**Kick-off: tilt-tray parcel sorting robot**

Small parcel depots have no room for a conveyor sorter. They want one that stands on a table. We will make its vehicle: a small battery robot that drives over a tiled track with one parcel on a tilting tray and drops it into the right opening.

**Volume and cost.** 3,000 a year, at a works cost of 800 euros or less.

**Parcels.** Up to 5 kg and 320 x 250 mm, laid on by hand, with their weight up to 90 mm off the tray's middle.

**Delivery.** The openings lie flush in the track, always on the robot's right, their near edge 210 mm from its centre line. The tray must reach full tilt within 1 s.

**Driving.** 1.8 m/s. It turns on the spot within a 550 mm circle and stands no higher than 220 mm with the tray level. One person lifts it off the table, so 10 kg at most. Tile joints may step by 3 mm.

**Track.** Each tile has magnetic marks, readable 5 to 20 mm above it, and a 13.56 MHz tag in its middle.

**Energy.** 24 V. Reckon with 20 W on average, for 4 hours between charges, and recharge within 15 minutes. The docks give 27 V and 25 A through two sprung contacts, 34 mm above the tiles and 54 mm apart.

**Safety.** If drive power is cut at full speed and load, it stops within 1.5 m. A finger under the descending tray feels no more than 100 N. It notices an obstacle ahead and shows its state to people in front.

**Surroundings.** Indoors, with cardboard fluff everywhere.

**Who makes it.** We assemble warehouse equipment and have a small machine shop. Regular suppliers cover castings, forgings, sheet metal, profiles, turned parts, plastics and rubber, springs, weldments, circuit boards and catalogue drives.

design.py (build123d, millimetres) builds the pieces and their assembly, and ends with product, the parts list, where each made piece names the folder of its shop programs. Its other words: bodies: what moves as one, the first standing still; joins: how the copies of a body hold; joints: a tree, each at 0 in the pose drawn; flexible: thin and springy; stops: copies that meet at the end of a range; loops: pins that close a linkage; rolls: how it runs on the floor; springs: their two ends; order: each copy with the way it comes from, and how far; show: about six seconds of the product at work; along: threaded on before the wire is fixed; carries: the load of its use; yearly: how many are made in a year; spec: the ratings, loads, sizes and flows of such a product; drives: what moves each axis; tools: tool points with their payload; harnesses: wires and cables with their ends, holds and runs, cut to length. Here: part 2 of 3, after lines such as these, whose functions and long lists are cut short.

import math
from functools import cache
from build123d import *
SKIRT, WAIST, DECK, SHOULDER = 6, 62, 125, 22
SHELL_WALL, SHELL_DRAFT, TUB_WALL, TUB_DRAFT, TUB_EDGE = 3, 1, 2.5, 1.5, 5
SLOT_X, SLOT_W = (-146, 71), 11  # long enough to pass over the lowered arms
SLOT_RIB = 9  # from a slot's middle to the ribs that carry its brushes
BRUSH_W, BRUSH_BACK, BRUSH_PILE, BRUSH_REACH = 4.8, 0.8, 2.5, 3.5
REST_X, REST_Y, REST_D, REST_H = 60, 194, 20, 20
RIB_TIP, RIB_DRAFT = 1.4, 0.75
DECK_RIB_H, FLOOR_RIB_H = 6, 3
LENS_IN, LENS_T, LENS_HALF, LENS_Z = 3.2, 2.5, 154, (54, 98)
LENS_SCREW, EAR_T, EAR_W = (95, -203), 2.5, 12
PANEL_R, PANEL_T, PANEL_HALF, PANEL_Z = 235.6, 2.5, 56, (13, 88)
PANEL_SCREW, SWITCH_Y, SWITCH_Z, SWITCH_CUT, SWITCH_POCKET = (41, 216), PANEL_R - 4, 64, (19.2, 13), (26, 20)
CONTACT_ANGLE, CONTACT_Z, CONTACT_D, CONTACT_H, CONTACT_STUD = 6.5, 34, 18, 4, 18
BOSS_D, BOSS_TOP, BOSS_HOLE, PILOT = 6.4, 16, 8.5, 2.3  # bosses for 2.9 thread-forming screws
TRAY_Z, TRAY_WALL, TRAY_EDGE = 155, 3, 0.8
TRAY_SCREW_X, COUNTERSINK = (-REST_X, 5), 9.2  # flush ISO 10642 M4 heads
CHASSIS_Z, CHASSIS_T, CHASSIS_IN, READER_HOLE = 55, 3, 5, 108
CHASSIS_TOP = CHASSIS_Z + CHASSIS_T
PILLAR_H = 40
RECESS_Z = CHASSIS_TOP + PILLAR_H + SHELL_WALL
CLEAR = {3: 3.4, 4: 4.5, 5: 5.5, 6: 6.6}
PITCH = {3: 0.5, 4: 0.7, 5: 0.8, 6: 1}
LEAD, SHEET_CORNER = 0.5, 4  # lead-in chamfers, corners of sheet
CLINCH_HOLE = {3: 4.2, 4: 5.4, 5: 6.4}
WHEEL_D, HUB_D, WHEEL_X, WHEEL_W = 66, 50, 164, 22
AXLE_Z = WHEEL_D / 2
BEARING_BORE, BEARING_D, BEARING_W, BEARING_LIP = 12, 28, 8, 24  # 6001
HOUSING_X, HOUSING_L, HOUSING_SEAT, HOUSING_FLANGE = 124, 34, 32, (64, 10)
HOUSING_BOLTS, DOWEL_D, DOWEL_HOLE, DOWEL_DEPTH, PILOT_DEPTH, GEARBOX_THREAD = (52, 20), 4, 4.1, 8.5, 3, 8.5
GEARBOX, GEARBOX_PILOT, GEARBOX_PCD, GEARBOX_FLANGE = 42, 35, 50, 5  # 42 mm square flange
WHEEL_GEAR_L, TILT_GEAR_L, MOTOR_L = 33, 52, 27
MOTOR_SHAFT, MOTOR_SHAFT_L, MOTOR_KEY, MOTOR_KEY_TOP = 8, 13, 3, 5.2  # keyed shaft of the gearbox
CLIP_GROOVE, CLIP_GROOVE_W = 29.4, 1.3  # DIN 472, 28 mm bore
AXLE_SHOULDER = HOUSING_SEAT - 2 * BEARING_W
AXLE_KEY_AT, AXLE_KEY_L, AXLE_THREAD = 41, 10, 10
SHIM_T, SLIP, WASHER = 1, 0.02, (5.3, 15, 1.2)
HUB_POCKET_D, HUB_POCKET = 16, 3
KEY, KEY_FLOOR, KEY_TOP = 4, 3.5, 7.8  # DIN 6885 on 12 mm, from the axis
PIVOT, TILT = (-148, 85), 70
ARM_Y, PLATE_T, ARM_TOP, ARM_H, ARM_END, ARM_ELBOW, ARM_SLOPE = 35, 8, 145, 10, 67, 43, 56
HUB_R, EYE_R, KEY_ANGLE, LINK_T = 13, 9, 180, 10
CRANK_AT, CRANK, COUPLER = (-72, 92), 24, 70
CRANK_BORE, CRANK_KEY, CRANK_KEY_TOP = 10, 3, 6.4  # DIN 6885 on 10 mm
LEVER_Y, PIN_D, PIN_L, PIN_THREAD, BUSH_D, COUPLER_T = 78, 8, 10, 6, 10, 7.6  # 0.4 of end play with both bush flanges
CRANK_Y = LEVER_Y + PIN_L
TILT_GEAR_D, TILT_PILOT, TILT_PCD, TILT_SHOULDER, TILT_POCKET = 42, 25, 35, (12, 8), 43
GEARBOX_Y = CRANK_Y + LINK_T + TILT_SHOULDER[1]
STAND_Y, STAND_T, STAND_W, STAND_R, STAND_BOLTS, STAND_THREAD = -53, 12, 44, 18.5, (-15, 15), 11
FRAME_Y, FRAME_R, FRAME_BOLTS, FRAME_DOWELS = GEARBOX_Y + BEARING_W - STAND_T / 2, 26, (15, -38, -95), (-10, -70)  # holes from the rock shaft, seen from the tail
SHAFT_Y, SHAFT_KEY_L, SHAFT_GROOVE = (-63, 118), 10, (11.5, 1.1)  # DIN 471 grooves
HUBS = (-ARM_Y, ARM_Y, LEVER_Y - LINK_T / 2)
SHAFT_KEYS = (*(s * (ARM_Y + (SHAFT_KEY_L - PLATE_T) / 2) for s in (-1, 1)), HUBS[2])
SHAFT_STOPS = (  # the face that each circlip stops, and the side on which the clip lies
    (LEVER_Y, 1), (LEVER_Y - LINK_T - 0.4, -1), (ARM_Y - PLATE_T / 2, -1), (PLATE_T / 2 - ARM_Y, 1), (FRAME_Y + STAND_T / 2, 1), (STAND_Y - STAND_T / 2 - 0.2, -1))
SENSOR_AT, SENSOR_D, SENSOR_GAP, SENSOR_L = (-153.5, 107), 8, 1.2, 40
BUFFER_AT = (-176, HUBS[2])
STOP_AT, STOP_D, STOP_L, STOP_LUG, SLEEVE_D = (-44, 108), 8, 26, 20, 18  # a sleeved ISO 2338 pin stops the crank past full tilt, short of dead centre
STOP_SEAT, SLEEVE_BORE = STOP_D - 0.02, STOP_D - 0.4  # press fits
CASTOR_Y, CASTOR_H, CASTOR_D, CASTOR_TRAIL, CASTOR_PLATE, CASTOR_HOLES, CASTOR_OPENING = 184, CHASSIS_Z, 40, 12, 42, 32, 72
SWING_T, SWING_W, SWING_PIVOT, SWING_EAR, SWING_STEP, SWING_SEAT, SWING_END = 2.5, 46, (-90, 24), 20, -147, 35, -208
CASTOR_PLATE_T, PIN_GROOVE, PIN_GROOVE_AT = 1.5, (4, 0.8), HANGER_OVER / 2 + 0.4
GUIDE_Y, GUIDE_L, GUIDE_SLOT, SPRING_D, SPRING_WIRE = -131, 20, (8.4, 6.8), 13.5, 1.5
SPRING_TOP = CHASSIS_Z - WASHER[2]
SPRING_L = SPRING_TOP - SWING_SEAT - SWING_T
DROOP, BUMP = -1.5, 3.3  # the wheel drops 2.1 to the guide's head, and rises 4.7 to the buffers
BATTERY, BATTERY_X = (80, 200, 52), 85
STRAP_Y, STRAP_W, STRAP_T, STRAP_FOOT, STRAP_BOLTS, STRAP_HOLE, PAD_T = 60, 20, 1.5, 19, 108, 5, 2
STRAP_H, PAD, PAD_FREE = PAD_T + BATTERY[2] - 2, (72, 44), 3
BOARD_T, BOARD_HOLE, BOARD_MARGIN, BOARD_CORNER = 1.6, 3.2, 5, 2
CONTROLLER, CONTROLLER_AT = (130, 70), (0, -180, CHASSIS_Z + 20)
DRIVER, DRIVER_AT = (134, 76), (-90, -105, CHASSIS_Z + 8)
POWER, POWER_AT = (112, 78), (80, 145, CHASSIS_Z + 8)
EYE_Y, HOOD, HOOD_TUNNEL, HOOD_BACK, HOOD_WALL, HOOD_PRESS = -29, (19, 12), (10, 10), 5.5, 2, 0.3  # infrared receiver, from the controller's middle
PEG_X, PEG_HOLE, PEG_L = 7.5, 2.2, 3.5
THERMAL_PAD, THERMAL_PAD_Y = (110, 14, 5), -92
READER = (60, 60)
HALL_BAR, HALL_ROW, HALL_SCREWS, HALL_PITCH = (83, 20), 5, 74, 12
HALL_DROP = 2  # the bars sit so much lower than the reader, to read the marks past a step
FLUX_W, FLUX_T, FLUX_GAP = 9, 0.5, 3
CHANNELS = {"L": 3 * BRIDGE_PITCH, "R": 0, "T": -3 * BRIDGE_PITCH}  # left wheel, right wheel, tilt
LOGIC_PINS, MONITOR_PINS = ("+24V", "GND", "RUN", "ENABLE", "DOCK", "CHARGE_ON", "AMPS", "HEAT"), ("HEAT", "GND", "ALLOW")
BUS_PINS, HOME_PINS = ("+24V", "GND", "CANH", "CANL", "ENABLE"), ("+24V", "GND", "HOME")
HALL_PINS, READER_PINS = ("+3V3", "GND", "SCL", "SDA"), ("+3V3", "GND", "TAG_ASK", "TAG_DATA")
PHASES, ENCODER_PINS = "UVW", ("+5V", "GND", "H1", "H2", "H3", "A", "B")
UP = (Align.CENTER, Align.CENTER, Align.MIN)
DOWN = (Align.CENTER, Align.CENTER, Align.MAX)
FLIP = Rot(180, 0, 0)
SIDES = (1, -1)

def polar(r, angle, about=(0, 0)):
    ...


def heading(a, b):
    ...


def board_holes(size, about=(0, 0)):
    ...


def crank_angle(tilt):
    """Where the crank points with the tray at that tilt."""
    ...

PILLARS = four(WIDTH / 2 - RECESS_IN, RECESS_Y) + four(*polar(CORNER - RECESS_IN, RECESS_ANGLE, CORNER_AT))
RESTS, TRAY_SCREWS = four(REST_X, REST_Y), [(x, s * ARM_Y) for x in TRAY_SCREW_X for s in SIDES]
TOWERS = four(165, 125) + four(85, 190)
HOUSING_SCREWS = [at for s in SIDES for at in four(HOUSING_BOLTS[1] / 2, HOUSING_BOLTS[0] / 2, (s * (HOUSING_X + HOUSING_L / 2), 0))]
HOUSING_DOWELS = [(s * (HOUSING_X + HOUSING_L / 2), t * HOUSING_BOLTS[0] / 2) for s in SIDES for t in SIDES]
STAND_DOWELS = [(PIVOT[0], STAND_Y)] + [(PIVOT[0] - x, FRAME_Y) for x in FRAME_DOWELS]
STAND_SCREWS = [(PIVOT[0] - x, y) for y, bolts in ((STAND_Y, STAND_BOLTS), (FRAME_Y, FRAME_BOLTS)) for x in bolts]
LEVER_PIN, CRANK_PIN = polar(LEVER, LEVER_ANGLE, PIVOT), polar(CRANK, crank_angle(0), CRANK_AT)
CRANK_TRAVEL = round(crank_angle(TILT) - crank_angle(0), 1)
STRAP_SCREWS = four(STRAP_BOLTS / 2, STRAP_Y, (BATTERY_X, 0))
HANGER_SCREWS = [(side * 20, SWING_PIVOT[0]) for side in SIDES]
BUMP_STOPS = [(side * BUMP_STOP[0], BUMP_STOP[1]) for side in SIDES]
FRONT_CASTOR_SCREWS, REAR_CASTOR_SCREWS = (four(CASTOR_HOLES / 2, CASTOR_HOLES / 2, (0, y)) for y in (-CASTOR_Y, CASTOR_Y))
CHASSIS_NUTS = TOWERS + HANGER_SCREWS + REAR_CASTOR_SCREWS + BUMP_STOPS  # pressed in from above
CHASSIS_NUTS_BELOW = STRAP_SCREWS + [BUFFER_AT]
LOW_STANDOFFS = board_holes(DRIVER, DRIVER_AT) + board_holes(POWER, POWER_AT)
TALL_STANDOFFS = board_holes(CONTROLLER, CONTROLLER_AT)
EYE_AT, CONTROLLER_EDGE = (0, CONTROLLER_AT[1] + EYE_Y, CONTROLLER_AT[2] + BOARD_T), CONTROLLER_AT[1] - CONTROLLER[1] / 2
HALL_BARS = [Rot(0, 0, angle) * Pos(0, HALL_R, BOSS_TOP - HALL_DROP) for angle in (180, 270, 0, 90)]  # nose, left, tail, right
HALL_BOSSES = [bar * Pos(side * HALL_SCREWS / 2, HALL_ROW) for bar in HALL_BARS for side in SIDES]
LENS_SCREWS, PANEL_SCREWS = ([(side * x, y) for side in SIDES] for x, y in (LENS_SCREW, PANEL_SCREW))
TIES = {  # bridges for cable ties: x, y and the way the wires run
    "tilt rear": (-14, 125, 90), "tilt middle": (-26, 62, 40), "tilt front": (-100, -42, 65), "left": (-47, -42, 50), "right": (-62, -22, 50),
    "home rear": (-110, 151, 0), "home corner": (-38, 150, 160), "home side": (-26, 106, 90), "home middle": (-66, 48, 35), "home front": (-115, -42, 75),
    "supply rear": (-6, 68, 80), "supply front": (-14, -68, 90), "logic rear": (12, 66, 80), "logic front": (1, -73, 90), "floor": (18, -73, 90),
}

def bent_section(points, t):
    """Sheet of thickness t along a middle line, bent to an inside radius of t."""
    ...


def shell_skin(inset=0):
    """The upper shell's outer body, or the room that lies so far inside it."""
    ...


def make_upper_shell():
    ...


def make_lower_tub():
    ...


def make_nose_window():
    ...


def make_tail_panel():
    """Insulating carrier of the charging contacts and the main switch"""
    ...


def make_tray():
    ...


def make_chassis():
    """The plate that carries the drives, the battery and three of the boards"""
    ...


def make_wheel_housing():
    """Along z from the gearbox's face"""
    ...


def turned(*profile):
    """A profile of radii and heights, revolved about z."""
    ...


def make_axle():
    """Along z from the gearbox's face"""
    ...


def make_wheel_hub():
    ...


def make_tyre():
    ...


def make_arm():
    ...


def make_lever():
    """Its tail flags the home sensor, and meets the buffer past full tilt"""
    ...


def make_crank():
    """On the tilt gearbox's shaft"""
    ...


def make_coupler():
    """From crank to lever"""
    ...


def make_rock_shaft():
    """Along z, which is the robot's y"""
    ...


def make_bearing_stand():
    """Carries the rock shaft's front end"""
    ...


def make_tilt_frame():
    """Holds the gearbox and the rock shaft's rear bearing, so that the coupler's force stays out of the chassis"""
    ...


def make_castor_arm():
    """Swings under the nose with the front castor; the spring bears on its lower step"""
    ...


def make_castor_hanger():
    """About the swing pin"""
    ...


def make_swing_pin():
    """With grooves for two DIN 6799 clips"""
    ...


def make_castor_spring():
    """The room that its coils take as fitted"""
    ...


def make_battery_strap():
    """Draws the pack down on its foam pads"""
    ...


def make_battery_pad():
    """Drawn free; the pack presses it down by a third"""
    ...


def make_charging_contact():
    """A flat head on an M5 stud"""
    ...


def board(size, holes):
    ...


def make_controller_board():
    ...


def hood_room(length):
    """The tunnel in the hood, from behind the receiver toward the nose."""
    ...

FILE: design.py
def make_eye_hood():
    """Shuts the infrared receiver off from the lamps, and seals on the nose window; drawn free"""
    top = EYE_AT[2]
    with BuildPart() as hood:
        with Locations((0, EYE_AT[1] + HOOD_BACK + HOOD_WALL, top)):
            Box(HOOD[0], 40, HOOD[1], align=(Align.CENTER, Align.MAX, Align.MIN))
        with Locations((0, CONTROLLER_EDGE, top)):  # floor ahead of the board
            Box(HOOD[0], 30, HOOD_WALL, align=(Align.CENTER, Align.MAX, Align.MAX))
        add(shell_skin(LENS_IN + LENS_T - HOOD_PRESS), mode=Mode.INTERSECT)
        chamfer(hood.edges().group_by(Axis.Z)[-1], 2 * LEAD)  # the window slides down over this edge
        add(hood_room(40), mode=Mode.SUBTRACT)
        with Locations(*[(s * PEG_X, EYE_AT[1], top) for s in SIDES]):  # pegs, 0.2 tight in the board
            add(turned((0, 0), (PEG_HOLE / 2 + 0.1, 0), (PEG_HOLE / 2 + 0.1, 1 - PEG_L), (PEG_HOLE / 2 - 0.3, -PEG_L), (0, -PEG_L)))
    return hood.part


def make_driver_board():
    return board(DRIVER, board_holes(DRIVER))


def make_power_board():
    return board(POWER, board_holes(POWER))


def make_reader_board():
    return board(READER, board_holes(READER))


def make_hall_bar():
    return board(HALL_BAR, [(s * HALL_SCREWS / 2, HALL_ROW) for s in SIDES])


def make_flux_plate():
    """Lies close over a row of six Hall sensors."""
    with BuildPart() as plate:
        with BuildSketch():
            RectangleRounded(HALL_BAR[0], FLUX_W, 2)
            with GridLocations(HALL_SCREWS, 1, 2, 1):
                Circle(BOARD_HOLE / 2, mode=Mode.SUBTRACT)
        extrude(amount=FLUX_T)
    return plate.part


# Bought units


def make_wheel_gearbox():
    with BuildPart() as gearbox:
        with BuildSketch():
            RectangleRounded(GEARBOX, GEARBOX, 3)
            with PolarLocations(GEARBOX_PCD / 2, 4, 45):
                Circle(CLEAR[3] / 2, mode=Mode.SUBTRACT)
        extrude(amount=-GEARBOX_FLANGE)
        Cylinder(GEARBOX / 2 - 0.2, WHEEL_GEAR_L, align=DOWN)
        Cylinder(GEARBOX_PILOT / 2 - 0.015, 2, align=UP)
        Cylinder(MOTOR_SHAFT / 2 + 0.03, 24, mode=Mode.SUBTRACT)
        with Locations((0, 0, -11.9)):  # room for the planet carrier
            Cylinder(15.2, 6.2, align=DOWN, mode=Mode.SUBTRACT)
    return gearbox.part


def make_wheel_gear_shaft():
    r = MOTOR_SHAFT / 2 - 0.01
    with BuildPart() as shaft:
        add(turned((0, -18), (15, -18), (15, -12), (r, -12), (r, MOTOR_SHAFT_L - LEAD), (r - LEAD, MOTOR_SHAFT_L), (0, MOTOR_SHAFT_L)))
        with Locations((0, 0, MOTOR_SHAFT_L - LEAD)):  # it comes with its key
            Box(MOTOR_KEY, MOTOR_KEY_TOP, 10, align=(Align.CENTER, Align.MIN, Align.MAX))
    return shaft.part


def make_tilt_gearbox():
    with BuildPart() as gearbox:
        Cylinder(TILT_GEAR_D / 2, TILT_GEAR_L, align=DOWN)
        chamfer(gearbox.edges().filter_by(GeomType.CIRCLE), LEAD)
        Cylinder(TILT_PILOT / 2 - 0.015, 2, align=UP)
        Cylinder(TILT_SHOULDER[0] / 2 + 0.04, 32, mode=Mode.SUBTRACT)
        with Locations((0, 0, -15.9)):  # room for the planet carrier
            Cylinder(15.2, 6.2, align=DOWN, mode=Mode.SUBTRACT)
        with PolarLocations(TILT_PCD / 2, 4, 45):
            Hole(2, 8)
    return gearbox.part


def make_tilt_gear_shaft():
    r, collar, seat = CRANK_BORE / 2 - 0.01, TILT_SHOULDER[0] / 2, TILT_SHOULDER[1]
    with BuildPart() as shaft:
        add(turned((0, -22), (15, -22), (15, -16), (collar, -16), (collar, seat), (r, seat), (r, seat + LINK_T - LEAD), (r - LEAD, seat + LINK_T), (0, seat + LINK_T)))
        with Locations((0, 0, seat)):  # it comes with its key
            Box(CRANK_KEY_TOP - 0.2, CRANK_KEY, LINK_T - LEAD, align=(Align.MAX, Align.CENTER, Align.MIN))
    return shaft.part


def make_servo_motor():
    """Flat brushless motor: adapter, stator case and encoder cap."""
    with BuildPart() as motor:
        Cylinder(GEARBOX / 2 - 2, 2, align=DOWN)
        with Locations((0, 0, -2)):
            Cylinder(GEARBOX / 2, MOTOR_L - 9, align=DOWN)
        Cylinder(GEARBOX / 2 - 4, MOTOR_L, align=DOWN)
        fillet(motor.edges().group_by(Axis.Z)[0], 1.5)
    return motor.part


def make_castor_plate():
    with BuildPart() as plate:
        with BuildSketch():
            RectangleRounded(CASTOR_PLATE, CASTOR_PLATE, 4)
            with GridLocations(CASTOR_HOLES, CASTOR_HOLES, 2, 2):
                Circle(CLEAR[4] / 2, mode=Mode.SUBTRACT)
        extrude(amount=-CASTOR_PLATE_T)
        add(turned((0, -1), (10, -1), (13, -4.3), (3, -4.3), (3, -9.2), (4.5, -9.2), (3.5, -10.5), (0, -10.5)))  # upper race and king pin
    return plate.part


def make_castor_fork():
    axle = (CASTOR_TRAIL, CASTOR_D / 2 - CASTOR_H)
    with BuildPart() as fork:
        extrude(Plane.XZ * bent_section([(-9.75, -45), (-9.75, -8.25), (9.75, -8.25), (9.75, -45)], 1.5), 20, both=True)
        with BuildSketch(Plane.YZ) as side:
            Polygon((-13, -7), (-13, -11), (axle[0] - 3, axle[1] - 5), (axle[0] + 6, axle[1] - 5), (13, -7), align=None)
            fillet(side.vertices().group_by(Axis.Y)[0], 4)
        extrude(amount=12, both=True, mode=Mode.INTERSECT)
        with Locations((0, 0, -7.5)):  # lower race
            Cone(14, 13, 3, align=UP)
        Cylinder(3.1, 24, mode=Mode.SUBTRACT)
        with Locations(Location((0, *axle), (0, 90, 0))):
            Cylinder(2.5, 23)
    return fork.part


def make_castor_wheel():
    """Polyurethane tread on a hub with two sealed ball bearings."""
    with BuildPart() as wheel:
        Cylinder(CASTOR_D / 2, 15)
        fillet(wheel.edges().filter_by(GeomType.CIRCLE), 3)
        Cylinder(5, 17.6)
        Hole(2.55)
    return wheel.part


def make_battery():
    with BuildPart() as pack:
        Box(*BATTERY, align=UP)
        fillet(pack.edges().filter_by(Axis.Z), 4)
        with Locations(*[(0, s * STRAP_Y, STRAP_H - PAD_T) for s in SIDES]):  # the straps lie in these grooves
            Box(BATTERY[0], STRAP_W + 0.6, 5, align=UP, mode=Mode.SUBTRACT)
        with Locations(*[Location((s * BATTERY[0] / 2, 0, BATTERY[2]), (0, 45, 0)) for s in SIDES]):
            Box(6, BATTERY[1], 6, mode=Mode.SUBTRACT)
    return pack.part


def make_home_sensor():
    return turned((0, 0), (4, 0), (4, SENSOR_L - 5), (3.3, SENSOR_L - 5), (3.3, SENSOR_L), (0, SENSOR_L))


def make_rocker_switch():
    with BuildPart() as switch:
        Box(21, 15, 2, align=UP)
        Box(19, 12.7, 11, align=DOWN)
        with BuildSketch(Plane.XZ):
            Polygon((-8.3, 2), (8.3, 2), (8.3, 5), (0, 3.1), (-8.3, 3.1), align=None)
        extrude(amount=5, both=True)
        with BuildSketch(Plane.XZ):  # snap wedges
            Polygon((-10.1, -PANEL_T - 0.3), (-9.4, -9), (9.4, -9), (10.1, -PANEL_T - 0.3), align=None)
        extrude(amount=2.5, both=True)
        with GridLocations(7, 1, 2, 1):
            Box(0.8, 4.8, 17.1, align=DOWN)
    return switch.part


def make_thermal_pad():
    """Fills the gap between the chassis and the driver board."""
    with BuildPart() as pad:
        Box(*THERMAL_PAD, align=UP)
    return pad.part


def make_edge_grommet():
    """Lines the chassis' middle opening for the wires; a cut strip whose ends butt, drawn as a closed ring"""
    r, wall, lip = READER_HOLE / 2, 0.9, 3
    return turned((r - wall, -wall), (r + lip, -wall), (r + lip, 0), (r, 0), (r, CHASSIS_T), (r + lip, CHASSIS_T), (r + lip, CHASSIS_T + wall), (r - wall, CHASSIS_T + wall))


def make_slot_brush():
    """Closes half of a deck slot; its bristles reach past the slot's middle, but are drawn pushed back, clear of the arm"""
    length, align = SLOT_X[1] - SLOT_X[0], (Align.CENTER, Align.MIN, Align.CENTER)
    with BuildPart() as brush:
        Box(length, BRUSH_BACK, BRUSH_W, align=align)
        Box(length, BRUSH_REACH, BRUSH_PILE, align=align)
    return brush.part


def rubber_stop(d, h):
    with BuildPart() as stop:
        Cone(d / 2, 0.42 * d, h, align=UP)
        fillet(stop.edges().group_by(Axis.Z)[-1], 0.06 * d)
        Cylinder(d / 2 - 1, 1.5, align=UP, mode=Mode.SUBTRACT)
    return stop.part


def stop_stud(d, thread, length):
    return turned((0, -length), (0.4 * thread, -length), (thread / 2, 0.1 * thread - length), (thread / 2, 0), (d / 2 - 1, 0), (d / 2 - 1, 1.5), (0, 1.5))


# Standard parts


def ring(bore, d, h):
    return turned((bore / 2, 0), (d / 2, 0), (d / 2, h), (bore / 2, h))


def dowel_pin(d, length):
    return turned((0, 0), (0.4 * d, 0), (d / 2, 0.1 * d), (d / 2, length - 0.1 * d), (0.4 * d, length), (0, length))


def make_bearing_outer():
    r = BEARING_D / 2
    return turned((8.7, 0.3), (11.7, 0.3), (11.7, 0), (r, 0), (r, BEARING_W), (11.7, BEARING_W), (11.7, BEARING_W - 0.3), (8.7, BEARING_W - 0.3))


def make_bearing_inner():
    r = BEARING_BORE / 2
    return turned((r, 0.3), (r + 0.3, 0), (8.55, 0), (8.55, BEARING_W), (r + 0.3, BEARING_W), (r, BEARING_W - 0.3))


def socket_screw(d, length, head, key):
    """head: its profile from the shank to the top; key: the socket across flats."""
    with BuildPart() as screw:
        add(turned((0, -length), (0.39 * d, -length), (d / 2, 0.12 * d - length), *head, (0, head[-1][1])))
        with BuildSketch(Plane.XY.offset(head[-1][1])):
            RegularPolygon(key / 2, 6, major_radius=False)
        extrude(amount=-0.4 * d, mode=Mode.SUBTRACT)
    return screw.part


def button_screw(d, length):
    return socket_screw(d, length, [(d / 2, 0), (0.95 * d, 0), (0.95 * d, 0.08 * d), (0.86 * d, 0.22 * d), (0.42 * d, 0.55 * d)], d / 2 + 0.5)


def cap_screw(d, length, head, key):
    return socket_screw(d, length, [(d / 2, 0), (head / 2, 0), (head / 2, 0.9 * d), (head / 2 - 0.1 * d, d)], key)


def countersunk_screw(d, length):
    return socket_screw(d, length, [(d / 2, -0.62 * d), (1.12 * d, 0)], d / 2 + 0.5)


def shoulder_screw(d, length):
    """ISO 7379; the shoulder seats on z = 0."""
    size, reach, neck, relief, head, high = {6: (5, 9.5, 3.86, 2.4, 10, 4.5), 8: (6, 11, 4.58, 2.6, 13, 5.5)}[d]
    return socket_screw(size, reach, [(size / 2, -relief), (neck / 2, -relief), (neck / 2, 0), (d / 2 - SLIP, 0), (d / 2 - SLIP, length),
                                      (head / 2, length), (head / 2, length + high - 0.4), (head / 2 - 0.4, length + high)], d / 2)


def tapping_screw(length):
    with BuildPart() as screw:
        add(turned((0, -length), (0.3, -length), (1.45, 2.3 - length), (1.45, 0), (2.75, 0), (2.75, 1.4), (1.8, 2.4), (0, 2.4)))
        with Locations(Location((0, 0, 2.4)), Location((0, 0, 2.4), 90)):
            Box(3, 0.7, 2.6, mode=Mode.SUBTRACT)
    return screw.part


def hexagon(d, flats, h):
    with BuildPart() as nut:
        with BuildSketch():
            RegularPolygon(flats / 2, 6, major_radius=False)
            Circle(d / 2, mode=Mode.SUBTRACT)
        extrude(amount=h)
    return nut.part


def make_lock_nut():
    """ISO 7040 M6."""
    with BuildPart() as nut:
        add(hexagon(6, 10, 5.2))
        add(ring(6, 9.6, 7))
    return nut.part


def make_pillar():
    with BuildPart() as pillar:
        add(hexagon(4, 7, PILLAR_H))
        with Locations((0, 0, PILLAR_H / 2)):
            Cylinder(2, PILLAR_H - 20)
    return pillar.part


def clinch_nut(d, body):
    return turned((d / 2, -0.9), (CLINCH_HOLE[d] / 2, -0.9), (CLINCH_HOLE[d] / 2, 0), (body / 2, 0), (body / 2, 2), (d / 2, 2))


def parallel_key(length):
    with BuildPart() as key:
        with BuildSketch():
            SlotOverall(length, KEY)
        extrude(amount=KEY)
    return key.part


def make_shaft_key():
    with BuildPart() as key:
        Box(SHAFT_KEY_L, KEY, KEY, align=UP)
    return key.part


def make_shaft_circlip():
    r = SHAFT_GROOVE[0] / 2
    with BuildPart() as clip:
        with BuildSketch():
            with Locations((0, 0.35)):
                Circle(r + 1.45)
            with Locations((3.3, -6.5), (-3.3, -6.5)):
                Circle(1.75)
                Circle(0.85, mode=Mode.SUBTRACT)
            Circle(r, mode=Mode.SUBTRACT)
            Rectangle(3.3, 2 * r, align=(Align.CENTER, Align.MAX), mode=Mode.SUBTRACT)
        extrude(amount=1)
    return clip.part


def make_bore_circlip():
    r = CLIP_GROOVE / 2
    with BuildPart() as clip:
        with BuildSketch():
            Circle(r)
            with Locations((0, -0.6)):
                Circle(r - 2.3, mode=Mode.SUBTRACT)
            with Locations((4.7, -11.1), (-4.7, -11.1)):
                Circle(2.2)
                Circle(1, mode=Mode.SUBTRACT)
            Rectangle(5.4, 2 * r, align=(Align.CENTER, Align.MAX), mode=Mode.SUBTRACT)
        extrude(amount=1.2)
    return clip.part


def make_e_clip():
    with BuildPart() as clip:
        with BuildSketch():
            Circle(4.5)
            Circle(PIN_GROOVE[0] / 2, mode=Mode.SUBTRACT)
            Polygon((0, -1.5), (5, -2.2), (5, 2.2), (0, 1.5), align=None, mode=Mode.SUBTRACT)
        extrude(amount=0.7)
    return clip.part


# Placing


def on_axle(side, z):
    """On a wheel's axis, z outward from the gearbox's face, with y up."""
    return Plane((side * (HOUSING_X + z), 0, AXLE_Z), x_dir=(0, side, 0), z_dir=(side, 0, 0)).location


def across(at, y, angle=0):
    """In a plane across the robot, z toward the nose."""
    return Pos(at[0], y, at[1]) * Rot(90, 0, 0) * Rot(0, 0, angle)


def on_contact(side, z):
    """On a charging contact's axis, z outward from the tail panel's face."""
    return Rot(0, 0, -side * CONTACT_ANGLE) * Pos(0, PANEL_R + z, CONTACT_Z) * Rot(-90, 0, 0)


HUB_AT = WHEEL_X - HOUSING_X
BEARINGS = [on_axle(s, HOUSING_SEAT - k * BEARING_W) for s in SIDES for k in (1, 2)] + [across(PIVOT, STAND_Y - STAND_T / 2 + BEARING_W), across(PIVOT, FRAME_Y + STAND_T / 2)]
CASTORS = [Pos(0, y, CASTOR_H) for y in (-CASTOR_Y, CASTOR_Y)]
BRUSHES = [Pos(sum(SLOT_X) / 2, s * ARM_Y, DECK - SHELL_WALL - DECK_RIB_H) * Rot(0, 0, turn) * Pos(0, RIB_TIP / 2 - SLOT_RIB, 0) * Rot(-RIB_DRAFT, 0, 0) * Pos(0, 0, DECK_RIB_H / 2)
           for s in SIDES for turn in (0, 180)]  # flat on the ribs' drafted faces
BUFFERS = [Pos(*BUFFER_AT, CHASSIS_TOP), *(Pos(x, y, CHASSIS_Z) * FLIP for x, y in BUMP_STOPS)]
SET_SCREWS = [across(PIVOT, y, KEY_ANGLE) * Rot(0, 90, 0) * Pos(0, 0, KEY_FLOOR + KEY + 5) for y in HUBS]
SET_SCREWS += [across(CRANK_AT, CRANK_Y + LINK_T / 2, crank_angle(0) + KEY_ANGLE) * Rot(0, 90, 0) * Pos(0, 0, CRANK_KEY_TOP - 0.2 + 5)]
CONTACT_NUT = -PANEL_T - 0.06 - 1  # behind the washer
RING_T = 0.8  # a ring terminal lies between each contact's two nuts

if __name__ == "__main__":
    housing, axle, hub, tyre, arm = make_wheel_housing(), make_axle(), make_wheel_hub(), make_tyre(), make_arm()
    gearbox, gear_shaft, motor = make_wheel_gearbox(), make_wheel_gear_shaft(), make_servo_motor()
    outer, inner, pillar, hall_bar, flux_plate = make_bearing_outer(), make_bearing_inner(), make_pillar(), make_hall_bar(), make_flux_plate()
    m3x6, m4x8, m3x12, m5x12 = button_screw(3, 6), button_screw(4, 8), cap_screw(3, 12, 5.5, 2.5), cap_screw(5, 12, 8.5, 4)
    set_screw = socket_screw(4, 5, [(2, 0)], 2)
    short_tapping, long_tapping, nut_m4 = tapping_screw(9.5), tapping_screw(13), clinch_nut(4, 7.9)
    bush = turned((PIN_D / 2, -3), (BUSH_D / 2 - 0.3, -3), (BUSH_D / 2, -2.5), (BUSH_D / 2, 0), (7.5, 0), (7.5, 1), (PIN_D / 2, 1))
    dowel = dowel_pin(DOWEL_D, 10)
    assembly = Compound(children=[
        Pos(0, 0, CHASSIS_Z) * make_chassis(),  # Chassis-1
        Location() * make_upper_shell(),  # Upper shell-1
        Location() * make_lower_tub(),  # Lower tub-1
        Location() * make_nose_window(),  # Nose window-1
        Location() * make_tail_panel(),  # Tail panel-1
        Location() * make_tray(),  # Tray-1
        *[on_axle(s, 0) * housing for s in SIDES],  # Wheel housing
        *[on_axle(s, 0) * axle for s in SIDES],  # Axle
        *[on_axle(s, HUB_AT) * Rot(0, 0, 90) * hub for s in SIDES],  # Wheel hub
        *[on_axle(s, HUB_AT + WHEEL_W / 2) * tyre for s in SIDES],  # Tyre
        *[on_axle(s, 0) * gearbox for s in SIDES],  # Wheel gearbox
        *[on_axle(s, 0) * gear_shaft for s in SIDES],  # Wheel gear shaft
        *[on_axle(s, -WHEEL_GEAR_L) * motor for s in SIDES],  # Wheel motor
        *[place * outer for place in BEARINGS],  # Bearing outer ring
        *[place * inner for place in BEARINGS],  # Bearing inner ring
        *[on_axle(s, AXLE_SHOULDER - 1.2) * make_bore_circlip() for s in SIDES],  # Bore circlip
        *[on_axle(s, HOUSING_SEAT) * ring(12.1, 18, SHIM_T) for s in SIDES],  # Shim
        *[on_axle(s, AXLE_KEY_AT) * Pos(0, KEY_FLOOR) * Rot(-90, 0, 90) * parallel_key(AXLE_KEY_L) for s in SIDES],  # Hub key
        *[on_axle(s, HUB_AT + WHEEL_W - HUB_POCKET) * ring(*WASHER) for s in SIDES],  # Hub washer
        *[on_axle(s, HUB_AT + WHEEL_W - HUB_POCKET + 1.2) * button_screw(5, 10) for s in SIDES],  # Hub screw
        *[on_axle(s, -GEARBOX_FLANGE) * Pos(*polar(GEARBOX_PCD / 2, a)) * FLIP * m3x12 for s in SIDES for a in range(45, 360, 90)],  # Gearbox screw
        *[Pos(x, y, CHASSIS_TOP) * m5x12 for x, y in HOUSING_SCREWS],  # Housing screw
        *[Pos(x, y, z) * dowel for places, z in ((HOUSING_DOWELS, CHASSIS_TOP - 10), (STAND_DOWELS, CHASSIS_Z)) for x, y in places],  # Dowel
        *[place * set_screw for place in SET_SCREWS],  # Set screw
        across(PIVOT, 0, KEY_ANGLE) * FLIP * make_rock_shaft(),  # Rock shaft-1
        *[across(PIVOT, y, KEY_ANGLE) * Pos(KEY_FLOOR, 0) * Rot(0, 90, 0) * make_shaft_key() for y in SHAFT_KEYS],  # Shaft key
        *[across(PIVOT, y + PLATE_T / 2) * arm for y in (-ARM_Y, ARM_Y)],  # Arm
        *[across(PIVOT, face + max(side, 0), 90) * make_shaft_circlip() for face, side in SHAFT_STOPS],  # Shaft circlip
        across(PIVOT, STAND_Y) * make_bearing_stand(),  # Bearing stand-1
        across(PIVOT, FRAME_Y) * Rot(0, 180, 0) * make_tilt_frame(),  # Tilt frame-1
        *[Pos(x, y, CHASSIS_Z) * FLIP * m5x12 for x, y in STAND_SCREWS],  # Stand screw
        across(PIVOT, LEVER_Y) * make_lever(),  # Lever-1
        across(CRANK_AT, CRANK_Y + LINK_T, crank_angle(0)) * make_crank(),  # Crank-1
        across(CRANK_PIN, LEVER_Y + (PIN_L + COUPLER_T) / 2, heading(CRANK_PIN, LEVER_PIN)) * make_coupler(),  # Coupler-1
        *[across(at, LEVER_Y + PIN_L / 2) * turn * Pos(0, 0, COUPLER_T / 2) * bush for turn in (Location(), FLIP) for at in (CRANK_PIN, LEVER_PIN)],  # Bush
        across(CRANK_PIN, CRANK_Y) * shoulder_screw(PIN_D, PIN_L),  # Link pin-1
        across(LEVER_PIN, LEVER_Y) * FLIP * shoulder_screw(PIN_D, PIN_L),  # Link pin-2
        across(CRANK_AT, GEARBOX_Y) * make_tilt_gearbox(),  # Tilt gearbox-1
        across(CRANK_AT, GEARBOX_Y, crank_angle(0)) * make_tilt_gear_shaft(),  # Tilt gear shaft-1
        across(CRANK_AT, GEARBOX_Y + TILT_GEAR_L) * motor,  # Tilt motor-1
        *[across(polar(TILT_PCD / 2, a, CRANK_AT), FRAME_Y - STAND_T / 2) * button_screw(4, 10) for a in range(45, 360, 90)],  # Tilt motor screw
        across(SENSOR_AT, LEVER_Y + SENSOR_GAP) * FLIP * make_home_sensor(),  # Home sensor-1
        across(SENSOR_AT, FRAME_Y - STAND_T / 2) * hexagon(SENSOR_D, 13, 4),  # Sensor nut-1
        across(STOP_AT, FRAME_Y + STAND_T / 2) * dowel_pin(STOP_D, STOP_L),  # Stop pin-1
        across(STOP_AT, FRAME_Y - STAND_T / 2) * ring(SLEEVE_BORE, SLEEVE_D, STOP_L - STAND_T),  # Stop sleeve-1
        *[place * rubber_stop(15, 15) for place in BUFFERS],  # Buffer
        *[place * stop_stud(15, 4, 13) for place in BUFFERS],  # Buffer stud
        *[Pos(x, y, DECK) * rubber_stop(REST_D, REST_H) for x, y in RESTS],  # Tray rest
        *[Pos(x, y, DECK) * stop_stud(REST_D, 6, 18) for x, y in RESTS],  # Rest stud
        *[Pos(x, y, DECK - SHELL_WALL) * FLIP * ring(6.4, 12, 1.6) for x, y in RESTS],  # Rest washer
        *[Pos(x, y, DECK - SHELL_WALL - 1.6) * FLIP * make_lock_nut() for x, y in RESTS],  # Rest nut
        *[Pos(x, y, TRAY_Z - COUNTERSINK / 2 + 1.12 * 4) * countersunk_screw(4, 20) for x, y in TRAY_SCREWS],  # Tray screw
        Pos(0, 0, CHASSIS_Z) * make_edge_grommet(),  # Edge grommet-1
        *[place * make_slot_brush() for place in BRUSHES],  # Slot brush
        *[place * make_castor_plate() for place in CASTORS],  # Castor plate
        *[place * make_castor_fork() for place in CASTORS],  # Castor fork
        *[place * Pos(0, CASTOR_TRAIL, CASTOR_D / 2 - CASTOR_H) * Rot(0, 90, 0) * make_castor_wheel() for place in CASTORS],  # Castor wheel
        Location() * make_castor_arm(),  # Castor arm-1
        Pos(0, *SWING_PIVOT) * make_castor_hanger(),  # Castor hanger-1
        Pos(0, *SWING_PIVOT) * Rot(0, 90, 0) * make_swing_pin(),  # Swing pin-1
        *[Pos(0, *SWING_PIVOT) * Rot(0, s * 90, 0) * Pos(0, 0, PIN_GROOVE_AT + 0.05) * make_e_clip() for s in SIDES],  # E-clip
        Pos(0, GUIDE_Y, SPRING_TOP - SPRING_L) * make_castor_spring(),  # Castor spring-1
        Pos(0, GUIDE_Y, SPRING_TOP) * ring(*WASHER),  # Guide washer-1
        Pos(0, GUIDE_Y, SPRING_TOP) * FLIP * shoulder_screw(6, GUIDE_L),  # Spring guide-1
        Pos(0, GUIDE_Y, CHASSIS_TOP) * clinch_nut(5, 8.7),  # Guide nut-1
        *[Pos(x, y, CHASSIS_Z - SWING_T) * FLIP * m4x8 for x, y in HANGER_SCREWS],  # Hanger screw
        *[Pos(x, y, CASTOR_H + SWING_T) * nut_m4 for x, y in FRONT_CASTOR_SCREWS],  # Castor nut
        *[Pos(x, y, CASTOR_H - CASTOR_PLATE_T) * FLIP * m4x8 for x, y in FRONT_CASTOR_SCREWS + REAR_CASTOR_SCREWS],  # Castor screw
        *[Pos(x, y, CHASSIS_TOP) * nut_m4 for x, y in CHASSIS_NUTS],  # Upper clinch nut
        *[Pos(x, y, CHASSIS_Z) * FLIP * nut_m4 for x, y in CHASSIS_NUTS_BELOW],  # Lower clinch nut
        *[Pos(x, y, CHASSIS_Z) * ring(3, CLINCH_HOLE[3], DRIVER_AT[2] - CHASSIS_Z) for x, y in LOW_STANDOFFS],  # Low standoff
        *[Pos(x, y, CHASSIS_Z) * ring(3, CLINCH_HOLE[3], CONTROLLER_AT[2] - CHASSIS_Z) for x, y in TALL_STANDOFFS],  # Tall standoff
        *[Pos(x, y, CHASSIS_Z - TUB_WALL) * FLIP * m4x8 for x, y in TOWERS],  # Tub screw
        *[Pos(x, y, CHASSIS_TOP) * pillar for x, y in PILLARS],  # Pillar
        *[Pos(x, y, CHASSIS_Z) * FLIP * m4x8 for x, y in PILLARS],  # Pillar screw
        *[Pos(x, y, RECESS_Z) * m4x8 for x, y in PILLARS],  # Shell screw
        *[Pos(x, y, LENS_Z[1] - EAR_T) * FLIP * long_tapping for x, y in LENS_SCREWS],  # Window screw
        *[Pos(x, y, BOSS_TOP + EAR_T) * short_tapping for x, y in PANEL_SCREWS],  # Panel screw
        *[on_contact(s, 0) * make_charging_contact() for s in SIDES],  # Charging contact
        *[on_contact(s, CONTACT_NUT) * ring(5.3, 10, 1) for s in SIDES],  # Contact washer
        *[on_contact(s, z) * FLIP * hexagon(5, 8, 4.7) for z in (CONTACT_NUT, CONTACT_NUT - 4.7 - RING_T) for s in SIDES],  # Contact nut
        Pos(0, SWITCH_Y, SWITCH_Z) * Rot(-90, 0, 0) * make_rocker_switch(),  # Main switch-1
        *[Pos(BATTERY_X, s * STRAP_Y, CHASSIS_TOP) * make_battery_pad() for s in SIDES],  # Battery pad
        Pos(BATTERY_X, 0, CHASSIS_TOP + PAD_T) * make_battery(),  # Battery-1
        *[Pos(BATTERY_X, s * STRAP_Y, CHASSIS_TOP) * make_battery_strap() for s in SIDES],  # Battery strap
        *[Pos(x, y, CHASSIS_TOP + STRAP_T) * m4x8 for x, y in STRAP_SCREWS],  # Strap screw
        Pos(CONTROLLER_AT) * make_controller_board(),  # Controller board-1
        Location() * make_eye_hood(),  # Eye hood-1
        Pos(DRIVER_AT) * make_driver_board(),  # Driver board-1
        Pos(DRIVER_AT[0], THERMAL_PAD_Y, CHASSIS_TOP) * make_thermal_pad(),  # Thermal pad-1
        Pos(POWER_AT) * make_power_board(),  # Power board-1
        *[Pos(x, y, at[2] + BOARD_T) * m3x6 for size, at in ((DRIVER, DRIVER_AT), (POWER, POWER_AT), (CONTROLLER, CONTROLLER_AT)) for x, y in board_holes(size, at)],  # Board screw
        Pos(0, 0, BOSS_TOP) * make_reader_board(),  # Reader board-1
        *[Pos(x, y, BOSS_TOP + BOARD_T) * short_tapping for x, y in board_holes(READER)],  # Reader screw

        *[place * hall_bar for place in HALL_BARS],  # Hall bar
        *[place * Pos(0, 0, BOARD_T) * ring(3.2, 6, FLUX_GAP) for place in HALL_BOSSES],  # Flux spacer
        *[place * Pos(0, HALL_ROW, BOARD_T + FLUX_GAP) * flux_plate for place in HALL_BARS],  # Flux plate
        *[place * Pos(0, 0, BOARD_T + FLUX_GAP + FLUX_T) * ring(3.2, 6, HALL_DROP) for place in HALL_BOSSES],  # Head spacer
        *[place * Pos(0, 0, BOARD_T + FLUX_GAP + FLUX_T + HALL_DROP) * long_tapping for place in HALL_BOSSES],  # Hall screw
    ])


def copies(piece, first, last=None):
    """Names of the first copies of a piece, or of those from first to last."""
    return [f"{piece}-{k}" for k in (range(first, last + 1) if last else range(1, first + 1))]


def made(name, material, finish, **more):
    return {name: {"folder": name.lower().replace(" ", "_"), "material": material, "finish": finish, **more}}


def unit(name, material, finish, grams, *threads):
    return {"bought": name, "material": material, "finish": finish, "grams": grams, **({"threads": list(threads)} if threads else {})}


def thread(d, start, end, male=False, pitch=None):
    return {"male": male, "d": d, "pitch": pitch or PITCH[d], "from": start, "to": end}


def put(names, way=None, travel=30):
    return {"put": [names] if isinstance(names, str) else names, **({"from": way, "travel": travel} if way else {})}


def bearing(k):
    return [f"Bearing outer ring-{k}", f"Bearing inner ring-{k}"]


def wheel_body(k):
    pieces = ("Axle", "Wheel hub", "Tyre", "Wheel gear shaft", "Shim", "Hub key", "Hub washer", "Hub screw")
    return [f"{piece}-{k}" for piece in pieces] + copies("Bearing inner ring", 2 * k - 1, 2 * k)


def wheel_steps(k, side):
    inboard, outboard = [-side, 0, 0], [side, 0, 0]
    return [{"group": f"wheel {k}", "steps": [put(f"Wheel hub-{k}"), put(f"Tyre-{k}", outboard)]},  # the tyre is moulded on its hub, not slid on
            {"group": f"drive {k}", "steps": [
                put(f"Wheel housing-{k}"), put(bearing(2 * k - 1), inboard, 40), put(bearing(2 * k), inboard, 40), put(f"Bore circlip-{k}", inboard),
                put(f"Axle-{k}", inboard, 65), put(f"Shim-{k}", outboard), put(f"Hub key-{k}", ABOVE), put(f"@wheel {k}", outboard, 35),
                put(f"Hub washer-{k}", outboard), put(f"Hub screw-{k}", outboard),
                put([f"Wheel gearbox-{k}", f"Wheel gear shaft-{k}", f"Wheel motor-{k}"], inboard), put(copies("Gearbox screw", 4 * k - 3, 4 * k), inboard, 70),
                put(copies("Dowel", 2 * k - 1, 2 * k), ABOVE)]}]


ABOVE, BELOW, NOSE, REAR, LEFT, RIGHT = [0, 0, 1], [0, 0, -1], [0, -1, 0], [0, 1, 0], [1, 0, 0], [-1, 0, 0]
BLUE = "#0aa3ec plastic"
WHEEL_SERVO = "brushless servo gear motor 42 mm, 24 V, 50 W, 3600 rpm, planetary gearbox 6:1, Hall sensors, 1024-line encoder"
TILT_SERVO = "brushless servo gear motor 42 mm, 24 V, 60 W, 4000 rpm, planetary gearbox 100:1, Hall sensors, 1024-line encoder"
CASTOR = "swivel castor for driven vehicles, top plate 42 x 42, polyurethane wheel 40 x 15 on two ball bearings, 25 kg, 10 km/h"
REST, BUFFER = "rubber bump stop 20 x 20 on a stud M6 x 18, 55 Shore A", "rubber bump stop 15 x 15 on a stud M4 x 13, 70 Shore A"

# Wiring
# Charging, 27 V, 25 A: contacts, charging lead, 35 A fuse, ideal diode, charge switch, shunt, battery lead, battery. The monitor lead brings the pack's thermistor and alarm.
# Motors, 24 V, 9.6 A, 15 A peak: battery, 15 A fuse, 30 A stop relay, soft-start switch, motor supply, the driver board's three bridges, each motor's own leads with its encoder's.
# Logic, 24 V, 0.4 A: battery, 2 A fuse, main switch, logic supply, controller, drive bus, driver; both step down to 5 V and 3.3 V for encoders and floor sensors.
# Stop: the stop buttons stand at the table and act by radio. A stop, lost radio or the main switch opens both the relay and the soft-start switch,
# and the relay's break contact puts a brake resistor across the motors.


def socket(board, ref, **more):
    return {"board": board, "ref": ref, **more}


def ties(bundle, *names):
    """Cable ties round a bundle of that diameter and the chassis' bridges."""
    return {name: {"tie": "Chassis-1", "at": [*TIES[name][:2], CHASSIS_TOP + bundle / 2], "along": [*polar(1, TIES[name][2]), 0]} for name in names}


def wires(a, b, nets, size, colours, amps, first=1):
    return [[net, f"{a}.{first + k}", f"{b}.{k + 1}", f"{size} {colour}", amps] for k, (net, colour) in enumerate(zip(nets, colours))]


def servo_harness(name, n, motor, at, out, holds, trunk, tails):
    """A motor's own leads, in one sleeve as far as the last tie."""
    channel, label = list(CHANNELS)[n], f"labelled {name.lower()}, and cut to length"
    return {"name": name, "after": WIRED,
            "ends": {"motor": {"on": motor, "by": "lead", "at": at, "out": out}, "phases": socket("Driver board-1", f"J{4 + n}", keyed=label), "encoder": socket("Driver board-1", f"J{7 + n}", keyed=label)},
            "holds": ties(5.8, *holds),
            "runs": [{"via": ["motor", *trunk], "cover": "braid"}, {"via": [holds[-1], tails[0], "phases"], "cover": "twisted"}, {"via": [holds[-1], tails[1], "encoder"], "cover": "twisted"}],
            "wires": wires("motor", "phases", [f"{channel}_{phase}" for phase in PHASES], "AWG20 silicone", ("yellow", "green", "blue"), 3.2)
            + wires("motor", "encoder", [*ENCODER_PINS[:2], *(f"{channel}_{pin}" for pin in ENCODER_PINS[2:])], "AWG26", COLOURS, 0.05, first=4)}


WIRED, COLOURS = "Board screw-12", ("red", "black", "yellow", "green", "blue", "white", "grey", "violet")
MOTOR_END, TILT_MOTOR_END = HOUSING_X - WHEEL_GEAR_L - MOTOR_L, GEARBOX_Y + TILT_GEAR_L + MOTOR_L
BAR_NAMES = ("nose", "left", "tail", "right")
HARNESSES = [
    {"name": "Battery lead", "after": "Strap screw-4",
     "ends": {"pack": {"on": "Battery-1", "by": "lead", "at": [BATTERY_X + 15, BATTERY[1] / 2, 104], "out": REAR, "row": [-1, 0, 0], "pitch": 6}, "board": socket("Power board-1", "J1")},
     "runs": [["pack", 70, "board"]],
     "wires": wires("pack", "board", ("GND", "VBAT"), "AWG12 silicone", ("black", "red"), 25)},
    {"name": "Monitor lead", "after": "Strap screw-4",
     "ends": {"pack": {"on": "Battery-1", "by": "lead", "at": [BATTERY_X + 30, BATTERY[1] / 2, 88], "out": REAR, "row": [-1, 0, 0], "pitch": 2}, "board": socket("Power board-1", "J6")},
     "runs": [["pack", 42, "board"]],
     "wires": wires("pack", "board", MONITOR_PINS, "AWG26", ("white", "black", "yellow"), 0.01)},
    {"name": "Charging lead", "after": "Contact nut-2",
     "ends": {**{name: {"on": f"Contact nut-{k}", "by": "ring M5", "at": list(on_contact(side, CONTACT_NUT - 4.7).position), "out": ABOVE, "row": [*polar(-1, 90 - side * CONTACT_ANGLE), 0]}
                 for k, side, name in ((1, 1, "plus"), (2, -1, "minus"))},
              "board": socket("Power board-1", "J2", after=WIRED, keyed="male plug, where the battery's is female")},
     "runs": [["plus", 110, "board"], ["minus", 140, "board"]],
     "wires": [["GND", "minus.1", "board.1", "AWG12 silicone black", 25], ["CHARGE", "plus.1", "board.2", "AWG12 silicone red", 25]]},
    {"name": "Switch lead", "after": WIRED,
     "ends": {"switch": {"on": "Main switch-1", "by": "spade 4.8", "at": [0, SWITCH_Y - 12, SWITCH_Z], "out": NOSE, "row": LEFT, "pitch": 7}, "board": socket("Power board-1", "J3")},
     "runs": [["switch", 80, "board"]],
     "wires": wires("switch", "board", ("SWITCH", "+24V"), "AWG20 silicone", ("red", "orange"), 0.4)},
    {"name": "Motor supply", "after": WIRED,
     "ends": {"power": socket("Power board-1", "J4"), "driver": socket("Driver board-1", "J1")},
     "holds": ties(5.8, "supply rear", "supply front"),
     "runs": [{"via": ["power", 110, "supply rear", 145, "supply front", 75, "driver"], "cover": "twisted"}],
     "wires": wires("power", "driver", ("GND", "VMOT"), "AWG16 silicone", ("black", "red"), 9.6)},
    {"name": "Logic supply", "after": WIRED,
     "ends": {"power": socket("Power board-1", "J5"), "controller": socket("Controller board-1", "J1")},
     "holds": ties(5.4, "logic rear", "logic front"),
     "runs": [{"via": ["power", 80, "logic rear", 145, "logic front", 105, "controller"], "cover": "grey braid"}],
     "wires": wires("power", "controller", LOGIC_PINS, "AWG24", COLOURS, 0.4)},
    {"name": "Drive bus", "after": WIRED,
     "ends": {"controller": socket("Controller board-1", "J2"), "driver": socket("Driver board-1", "J2")},
     "runs": [{"via": ["controller", 55, "driver"], "cover": "twisted"}],
     "wires": wires("controller", "driver", BUS_PINS, "AWG24", COLOURS, 0.1)},
    servo_harness("Left motor", 0, "Wheel motor-1", [MOTOR_END, -8, AXLE_Z + 8], [-1, 0, 0], ["left"], [130, "left"], (60, 60)),
    servo_harness("Right motor", 1, "Wheel motor-2", [-MOTOR_END, 8, AXLE_Z + 8], LEFT, ["right"], [55, "right"], (80, 90)),
    servo_harness("Tilt motor", 2, "Tilt motor-1", [CRANK_AT[0] + GEARBOX / 2 - 4, TILT_MOTOR_END - 4, CRANK_AT[1]], LEFT, ["tilt rear", "tilt middle", "tilt front"],
                  [90, "tilt rear", 70, "tilt middle", 135, "tilt front"], (65, 70)),
    {"name": "Home sensor", "after": WIRED,
     "ends": {"sensor": {"on": "Home sensor-1", "by": "lead", "at": [SENSOR_AT[0], LEVER_Y + SENSOR_GAP + SENSOR_L, SENSOR_AT[1]], "out": REAR}, "driver": socket("Driver board-1", "J3")},
     "holds": ties(3.2, "home rear", "home corner", "home side", "home middle", "home front"),
     "runs": [["sensor", 90, "home rear", 73, "home corner", 51, "home side", 79, "home middle", 107, "home front", 85, "driver"]],
     "cables": [{"kind": "3x0.14 sensor cable", "d": 3, "from": "sensor", "to": "driver",
                 "cores": [[net, str(k), str(k), colour, 0.02] for k, (net, colour) in enumerate(zip(HOME_PINS, ("brown", "blue", "black")), 1)]}]},
    {"name": "Floor sensors", "after": WIRED,
     "ends": {**{name: socket(f"Hall bar-{k}", "J1", keyed="labels") for k, name in enumerate(BAR_NAMES, 1)}, "reader": socket("Reader board-1", "J1", keyed="labels"),
              **{f"{name} in": socket("Controller board-1", f"J{k}", keyed="labels") for k, name in enumerate((*BAR_NAMES, "reader"), 3)}},
     "holds": {**ties(5.8, "floor"), "fork": {"at": [12, -14, 56], "along": [0, -1, 0.4]}},
     "runs": [*[[name, length, "fork"] for name, length in zip((*BAR_NAMES, "reader"), (57, 57, 82, 82, 36))], {"via": ["fork", 75, "floor"], "cover": "grey braid"},
              *[["floor", length, f"{name} in"] for name, length in zip((*BAR_NAMES, "reader"), (102, 97, 95, 97, 102))]],
     "wires": [wire for k, name in enumerate(BAR_NAMES, 1) for wire in wires(name, f"{name} in", ("+3V3>+3V3S", "GND", f"SCL>SCL{k}", f"SDA>SDA{k}"), "AWG26", COLOURS, 0.04)]
     + wires("reader", "reader in", ("+3V3>+3V3S", *READER_PINS[1:]), "AWG26", COLOURS, 0.1)},
]

product = {
    "name": "Tilt-tray parcel sorting robot",
    "yearly": 3000,
    "pieces": {
        **made("Upper shell", "ABS", BLUE),
        **made("Lower tub", "PC-ABS", "#1f2022 plastic"),
        **made("Tray", "ABS", BLUE),
        **made("Nose window", "PC", "#151619 plastic"),
        **made("Tail panel", "PC-ABS V0", "#1f2022 plastic"),
        **made("Chassis", "aluminium 5052-H32", "aluminium"),
        **made("Wheel housing", "aluminium 6063-T6", "aluminium"),
        **made("Axle", "steel C45", "blackened steel"),
        **made("Wheel hub", "aluminium 6061-T6", "aluminium"),
        **made("Tyre", "TPU", "#2b2b2d rubber"),
        **made("Arm", "stainless steel 304", "stainless steel"),
        **made("Rock shaft", "steel C45", "blackened steel"),
        **made("Bearing stand", "aluminium 6061-T6", "aluminium"),
        **made("Lever", "structural steel S355", "zinc steel"),
        **made("Crank", "structural steel S355", "zinc steel"),
        **made("Coupler", "structural steel S355", "zinc steel"),
        **made("Tilt frame", "aluminium 6061-T6", "aluminium"),
        **made("Castor arm", "mild steel S235", "zinc steel"),
        **made("Castor hanger", "mild steel S235", "zinc steel"),
        **made("Swing pin", "stainless steel 303", "stainless steel"),
        **made("Castor spring", "spring steel", "steel"),
        **made("Battery strap", "aluminium 5052-H32", "aluminium"),
        **made("Battery pad", "foam", "black foam"),
        **made("Eye hood", "rubber EPDM", "black rubber"),
        **made("Charging contact", "brass C360", "nickel"),
        **made("Flux plate", "electrical steel M400-50A", "steel"),
        **made("Hall bar", "FR4", "green plastic"),
        **made("Reader board", "FR4", "green plastic"),
        **made("Controller board", "FR4", "green plastic"),
        **made("Driver board", "FR4", "green plastic"),
        **made("Power board", "FR4", "green plastic"),
        "Wheel gearbox": unit(WHEEL_SERVO, "steel and aluminium", "steel", 270),
        "Wheel gear shaft": unit(WHEEL_SERVO, "steel C45", "steel", 40),
        "Wheel motor": unit(WHEEL_SERVO, "steel and copper", "black paint", 170),
        "Tilt gearbox": unit(TILT_SERVO, "steel", "steel", 420, *[thread(4, (*polar(TILT_PCD / 2, a), 0), (*polar(TILT_PCD / 2, a), -8)) for a in range(45, 360, 90)]),
        "Tilt gear shaft": unit(TILT_SERVO, "steel C45", "steel", 52),
        "Tilt motor": unit(TILT_SERVO, "steel and copper", "black paint", 170),
        "Castor plate": unit(CASTOR, "zinc steel", "zinc steel", 28),
        "Castor fork": unit(CASTOR, "zinc steel", "zinc steel", 32),
        "Castor wheel": unit(CASTOR, "polyurethane on PA6", "grey plastic", 28),
        "Battery": unit("lithium titanate battery pack 10S, 24 V, 4 Ah, 30 A charge, with protection and monitor board (BMS), fuse and thermistor", "cells in ABS", "#2d3f66 plastic", 1600),
        "Home sensor": unit("inductive proximity sensor M8 x 40, 2 mm, NPN, 10 to 30 V", "stainless steel", "stainless steel", 14, thread(8, (0, 0, 0), (0, 0, SENSOR_L - 5), True, 1)),
        "Main switch": {"bought": "SWITCH rocker"},
        "Thermal pad": unit("thermal gap pad 110 x 14 x 5.5, 3 W/mK", "silicone", "#8fa6c4 rubber", 24),
        "Edge grommet": unit("flexible edge grommet strip for 3 mm sheet, 340 long", "rubber", "black rubber", 4) | {"flexible": True},
        "Tray rest": unit(REST, "rubber", "black rubber", 5.8),
        "Rest stud": unit(REST, "zinc steel", "zinc steel", 6.4, thread(6, (0, 0, 0), (0, 0, -18), True, 1)),
        "Buffer": unit(BUFFER, "rubber", "black rubber", 2.4),
        "Buffer stud": unit(BUFFER, "zinc steel", "zinc steel", 2.6, thread(4, (0, 0, 0), (0, 0, -13), True)),
        "Stop sleeve": unit("polyurethane bumper sleeve 18 x 14, push fit on an 8 mm pin, 90 Shore A", "polyurethane rubber", "black rubber", 3.5),
        "Bore circlip": unit("bore circlip DIN 472 28 x 1.2, groove 29.4 x 1.3", "spring steel", "blackened steel", 1.8) | {"flexible": True},
        "Shaft circlip": unit("shaft circlip DIN 471 12 x 1, groove 11.5 x 1.1", "spring steel", "blackened steel", 0.5) | {"flexible": True},
        "Shim": unit("shim ring DIN 988 12 x 18 x 1", "spring steel", "steel", 1.1),
        "Hub key": unit("parallel key DIN6885 A 4 x 4 x 10, steel C45", "steel C45", "steel", 1.1),
        "Shaft key": unit("square-ended parallel key DIN6885 B 4 x 4 x 10, steel C45", "steel C45", "steel", 1.3),
        **{name: unit("large washer ISO 7093 M5, 5.3 x 15 x 1.2", "stainless steel", "stainless steel", 1.5) for name in ("Hub washer", "Guide washer")},
        "Bush": unit("flanged plain bush 8 x 10 x 4, flange 15, plastic", "filled pa6 with solid lubricant", "dark grey plastic", 0.3),
        "Link pin": unit("shoulder screw 8 x 10, M6, ISO 7379, 12.9", "alloy steel 12.9", "blackened steel", 11.4, thread(PIN_THREAD, (0, 0, -2.6), (0, 0, -11), True)),
        "Spring guide": unit("shoulder screw 6 x 20, M5, ISO 7379, 12.9", "alloy steel 12.9", "blackened steel", 8.1, thread(5, (0, 0, -2.4), (0, 0, -9.5), True)),
        "Pillar": unit("brass hexagon spacing pillar 7 x 40, tapped M4 x 10 at both ends", "brass", "brass", 12.5, thread(4, (0, 0, 0), (0, 0, 10)), thread(4, (0, 0, PILLAR_H), (0, 0, PILLAR_H - 10))),
        "Flux spacer": unit("nylon spacer sleeve M3 x 3", "PA6", "white plastic", 0.07),
        "Head spacer": unit("nylon spacer sleeve M3 x 2", "PA6", "white plastic", 0.05),
        "Slot brush": unit("self-adhesive brush seal strip, backing 4.8 wide, 9 high with its bristles, 217 long", "PA6 on PP", "dark grey plastic", 1.5),
        **{name: {"bought": size, "finish": "stainless steel"} for name, size in (("Hub screw", "ISO7380 M5x10"), ("Shell screw", "ISO7380 M4x8"), ("Tray screw", "ISO10642 M4x20"))},
        **{name: {"bought": size, "material": "brass", "finish": "brass"} for name, size in (("Contact nut", "ISO4032 M5"), ("Contact washer", "ISO7089 M5"))},
        **{name: {"bought": size} for size, names in {
            "BEARING 6001": ("Bearing outer ring", "Bearing inner ring"),
            "ISO4762 M3x12": ("Gearbox screw",),
            "ISO4762 M5x12": ("Housing screw", "Stand screw"),
            "ISO7380 M3x6": ("Board screw",),
            "ISO7380 M4x8": ("Castor screw", "Hanger screw", "Tub screw", "Pillar screw", "Strap screw"),
            "ISO7380 M4x10": ("Tilt motor screw",),
            "ISO4026 M4x5": ("Set screw",),
            "TAPPING 2.9x9.5": ("Reader screw", "Panel screw"),
            "TAPPING 2.9x13": ("Window screw", "Hall screw"),
            "ISO2338 4x10": ("Dowel",),
            "ISO2338 8x26": ("Stop pin",),
            "DIN6799 4": ("E-clip",),
            "ISO7040 M6": ("Rest nut",),
            "ISO4035 M8x1": ("Sensor nut",),
            "ISO7089 M6": ("Rest washer",),
            "CLINCH M4": ("Upper clinch nut", "Lower clinch nut", "Castor nut"),
            "CLINCH M5": ("Guide nut",),
            "STANDOFF M3x8": ("Low standoff",),
            "STANDOFF M3x20": ("Tall standoff",),
        }.items() for name in names},
    },
    "bodies": {
        "chassis": ["Chassis-1"],
        "left wheel": wheel_body(1),
        "right wheel": wheel_body(2),
        "tray": ["Tray-1", "Rock shaft-1", "Lever-1", *copies("Arm", 2), *copies("Shaft key", 3), *copies("Shaft circlip", 6), *copies("Tray screw", 4), *copies("Set screw", 3), *copies("Bearing inner ring", 5, 6), "Link pin-2"],
        "crank": ["Crank-1", "Tilt gear shaft-1", "Set screw-4", "Link pin-1"],
        "coupler": ["Coupler-1", *copies("Bush", 4)],
        "castor arm": ["Castor arm-1", "Castor plate-1", *copies("Castor nut", 4), *copies("Castor screw", 4)],
        "front fork": ["Castor fork-1"], "front castor": ["Castor wheel-1"],
        "rear fork": ["Castor fork-2"], "rear castor": ["Castor wheel-2"],
    },
    # The screws of drives, linkage and castors take medium threadlocker, those of covers and tray a nylon patch; neither is listed as a join
    "joins": [
        # nuts and standoffs are self-clinching: the sheet flows into their grooves
        *[[name, "Chassis-1", "press"] for name in (*copies("Upper clinch nut", len(CHASSIS_NUTS)), *copies("Lower clinch nut", len(CHASSIS_NUTS_BELOW)), "Guide nut-1", *copies("Low standoff", 8), *copies("Tall standoff", 4))],
        *[[name, "Castor arm-1", "press"] for name in copies("Castor nut", 4)],
        *[[name, "Coupler-1", "press"] for name in copies("Bush", 4)],
        *[[f"{piece}-{k}", f"{seat}-{(k + 1) // 2}", "press"] for k in (1, 2, 3, 4) for piece, seat in (("Bearing inner ring", "Axle"), ("Dowel", "Wheel housing"))],
        ["Bearing outer ring-5", "Bearing stand-1", "press"], ["Bearing outer ring-6", "Tilt frame-1", "press"],
        ["Dowel-5", "Bearing stand-1", "press"], *[[name, "Tilt frame-1", "press"] for name in copies("Dowel", 6, 7)],
        ["Stop pin-1", "Tilt frame-1", "press"], ["Stop sleeve-1", "Stop pin-1", "press"],
        ["Eye hood-1", "Controller board-1", "press"],
        *[[f"Tyre-{k}", f"Wheel hub-{k}", "overmould"] for k in (1, 2)],
        ["Main switch-1", "Tail panel-1", "snap"],
        *[[name, "Chassis-1", "glue"] for name in (*copies("Battery pad", 2), "Thermal pad-1")],  # self-adhesive
        *[[name, "Upper shell-1", "glue"] for name in copies("Slot brush", 4)],  # self-adhesive too
    ],
    "joints": [
        {"name": "left wheel", "type": "hinge", "on": "chassis", "moves": "left wheel", "at": [WHEEL_X + WHEEL_W / 2, 0, AXLE_Z], "axis": LEFT},
        {"name": "right wheel", "type": "hinge", "on": "chassis", "moves": "right wheel", "at": [-WHEEL_X - WHEEL_W / 2, 0, AXLE_Z], "axis": LEFT},
        {"name": "tilt", "type": "hinge", "on": "chassis", "moves": "tray", "at": [PIVOT[0], 0, PIVOT[1]], "axis": NOSE, "range": [0, TILT]},
        {"name": "crank", "type": "hinge", "on": "chassis", "moves": "crank", "at": [CRANK_AT[0], GEARBOX_Y, CRANK_AT[1]], "axis": NOSE, "range": [0, CRANK_TRAVEL]},
        {"name": "coupler", "type": "hinge", "on": "crank", "moves": "coupler", "at": [CRANK_PIN[0], LEVER_Y + PIN_L / 2, CRANK_PIN[1]], "axis": NOSE},
        {"name": "suspension", "type": "hinge", "on": "chassis", "moves": "castor arm", "at": [0, *SWING_PIVOT], "axis": [-1, 0, 0], "range": [DROOP, BUMP]},
        *[joint for end, on, y in (("front", "castor arm", -CASTOR_Y), ("rear", "chassis", CASTOR_Y)) for joint in (
            {"name": f"{end} swivel", "type": "hinge", "on": on, "moves": f"{end} fork", "at": [0, y, CASTOR_H - 6], "axis": ABOVE},
            {"name": f"{end} castor", "type": "hinge", "on": f"{end} fork", "moves": f"{end} castor", "at": [0, y + CASTOR_TRAIL, CASTOR_D / 2], "axis": LEFT})],
    ],
    "loops": [{"between": ["coupler", "tray"], "at": [LEVER_PIN[0], LEVER_Y + PIN_L / 2, LEVER_PIN[1]], "axis": NOSE}],
    "stops": [
        {"joint": "tilt", "at": 0, "between": ["Tray-1", "Tray rest-1"]},  # the servo ends the stroke; 2 degrees later the lever meets the buffer, and at 3 the crank its stop
        {"joint": "suspension", "at": DROOP, "between": ["Castor arm-1", "Spring guide-1"]},
        {"joint": "suspension", "at": BUMP, "between": ["Castor arm-1", "Buffer-2"]},
    ],
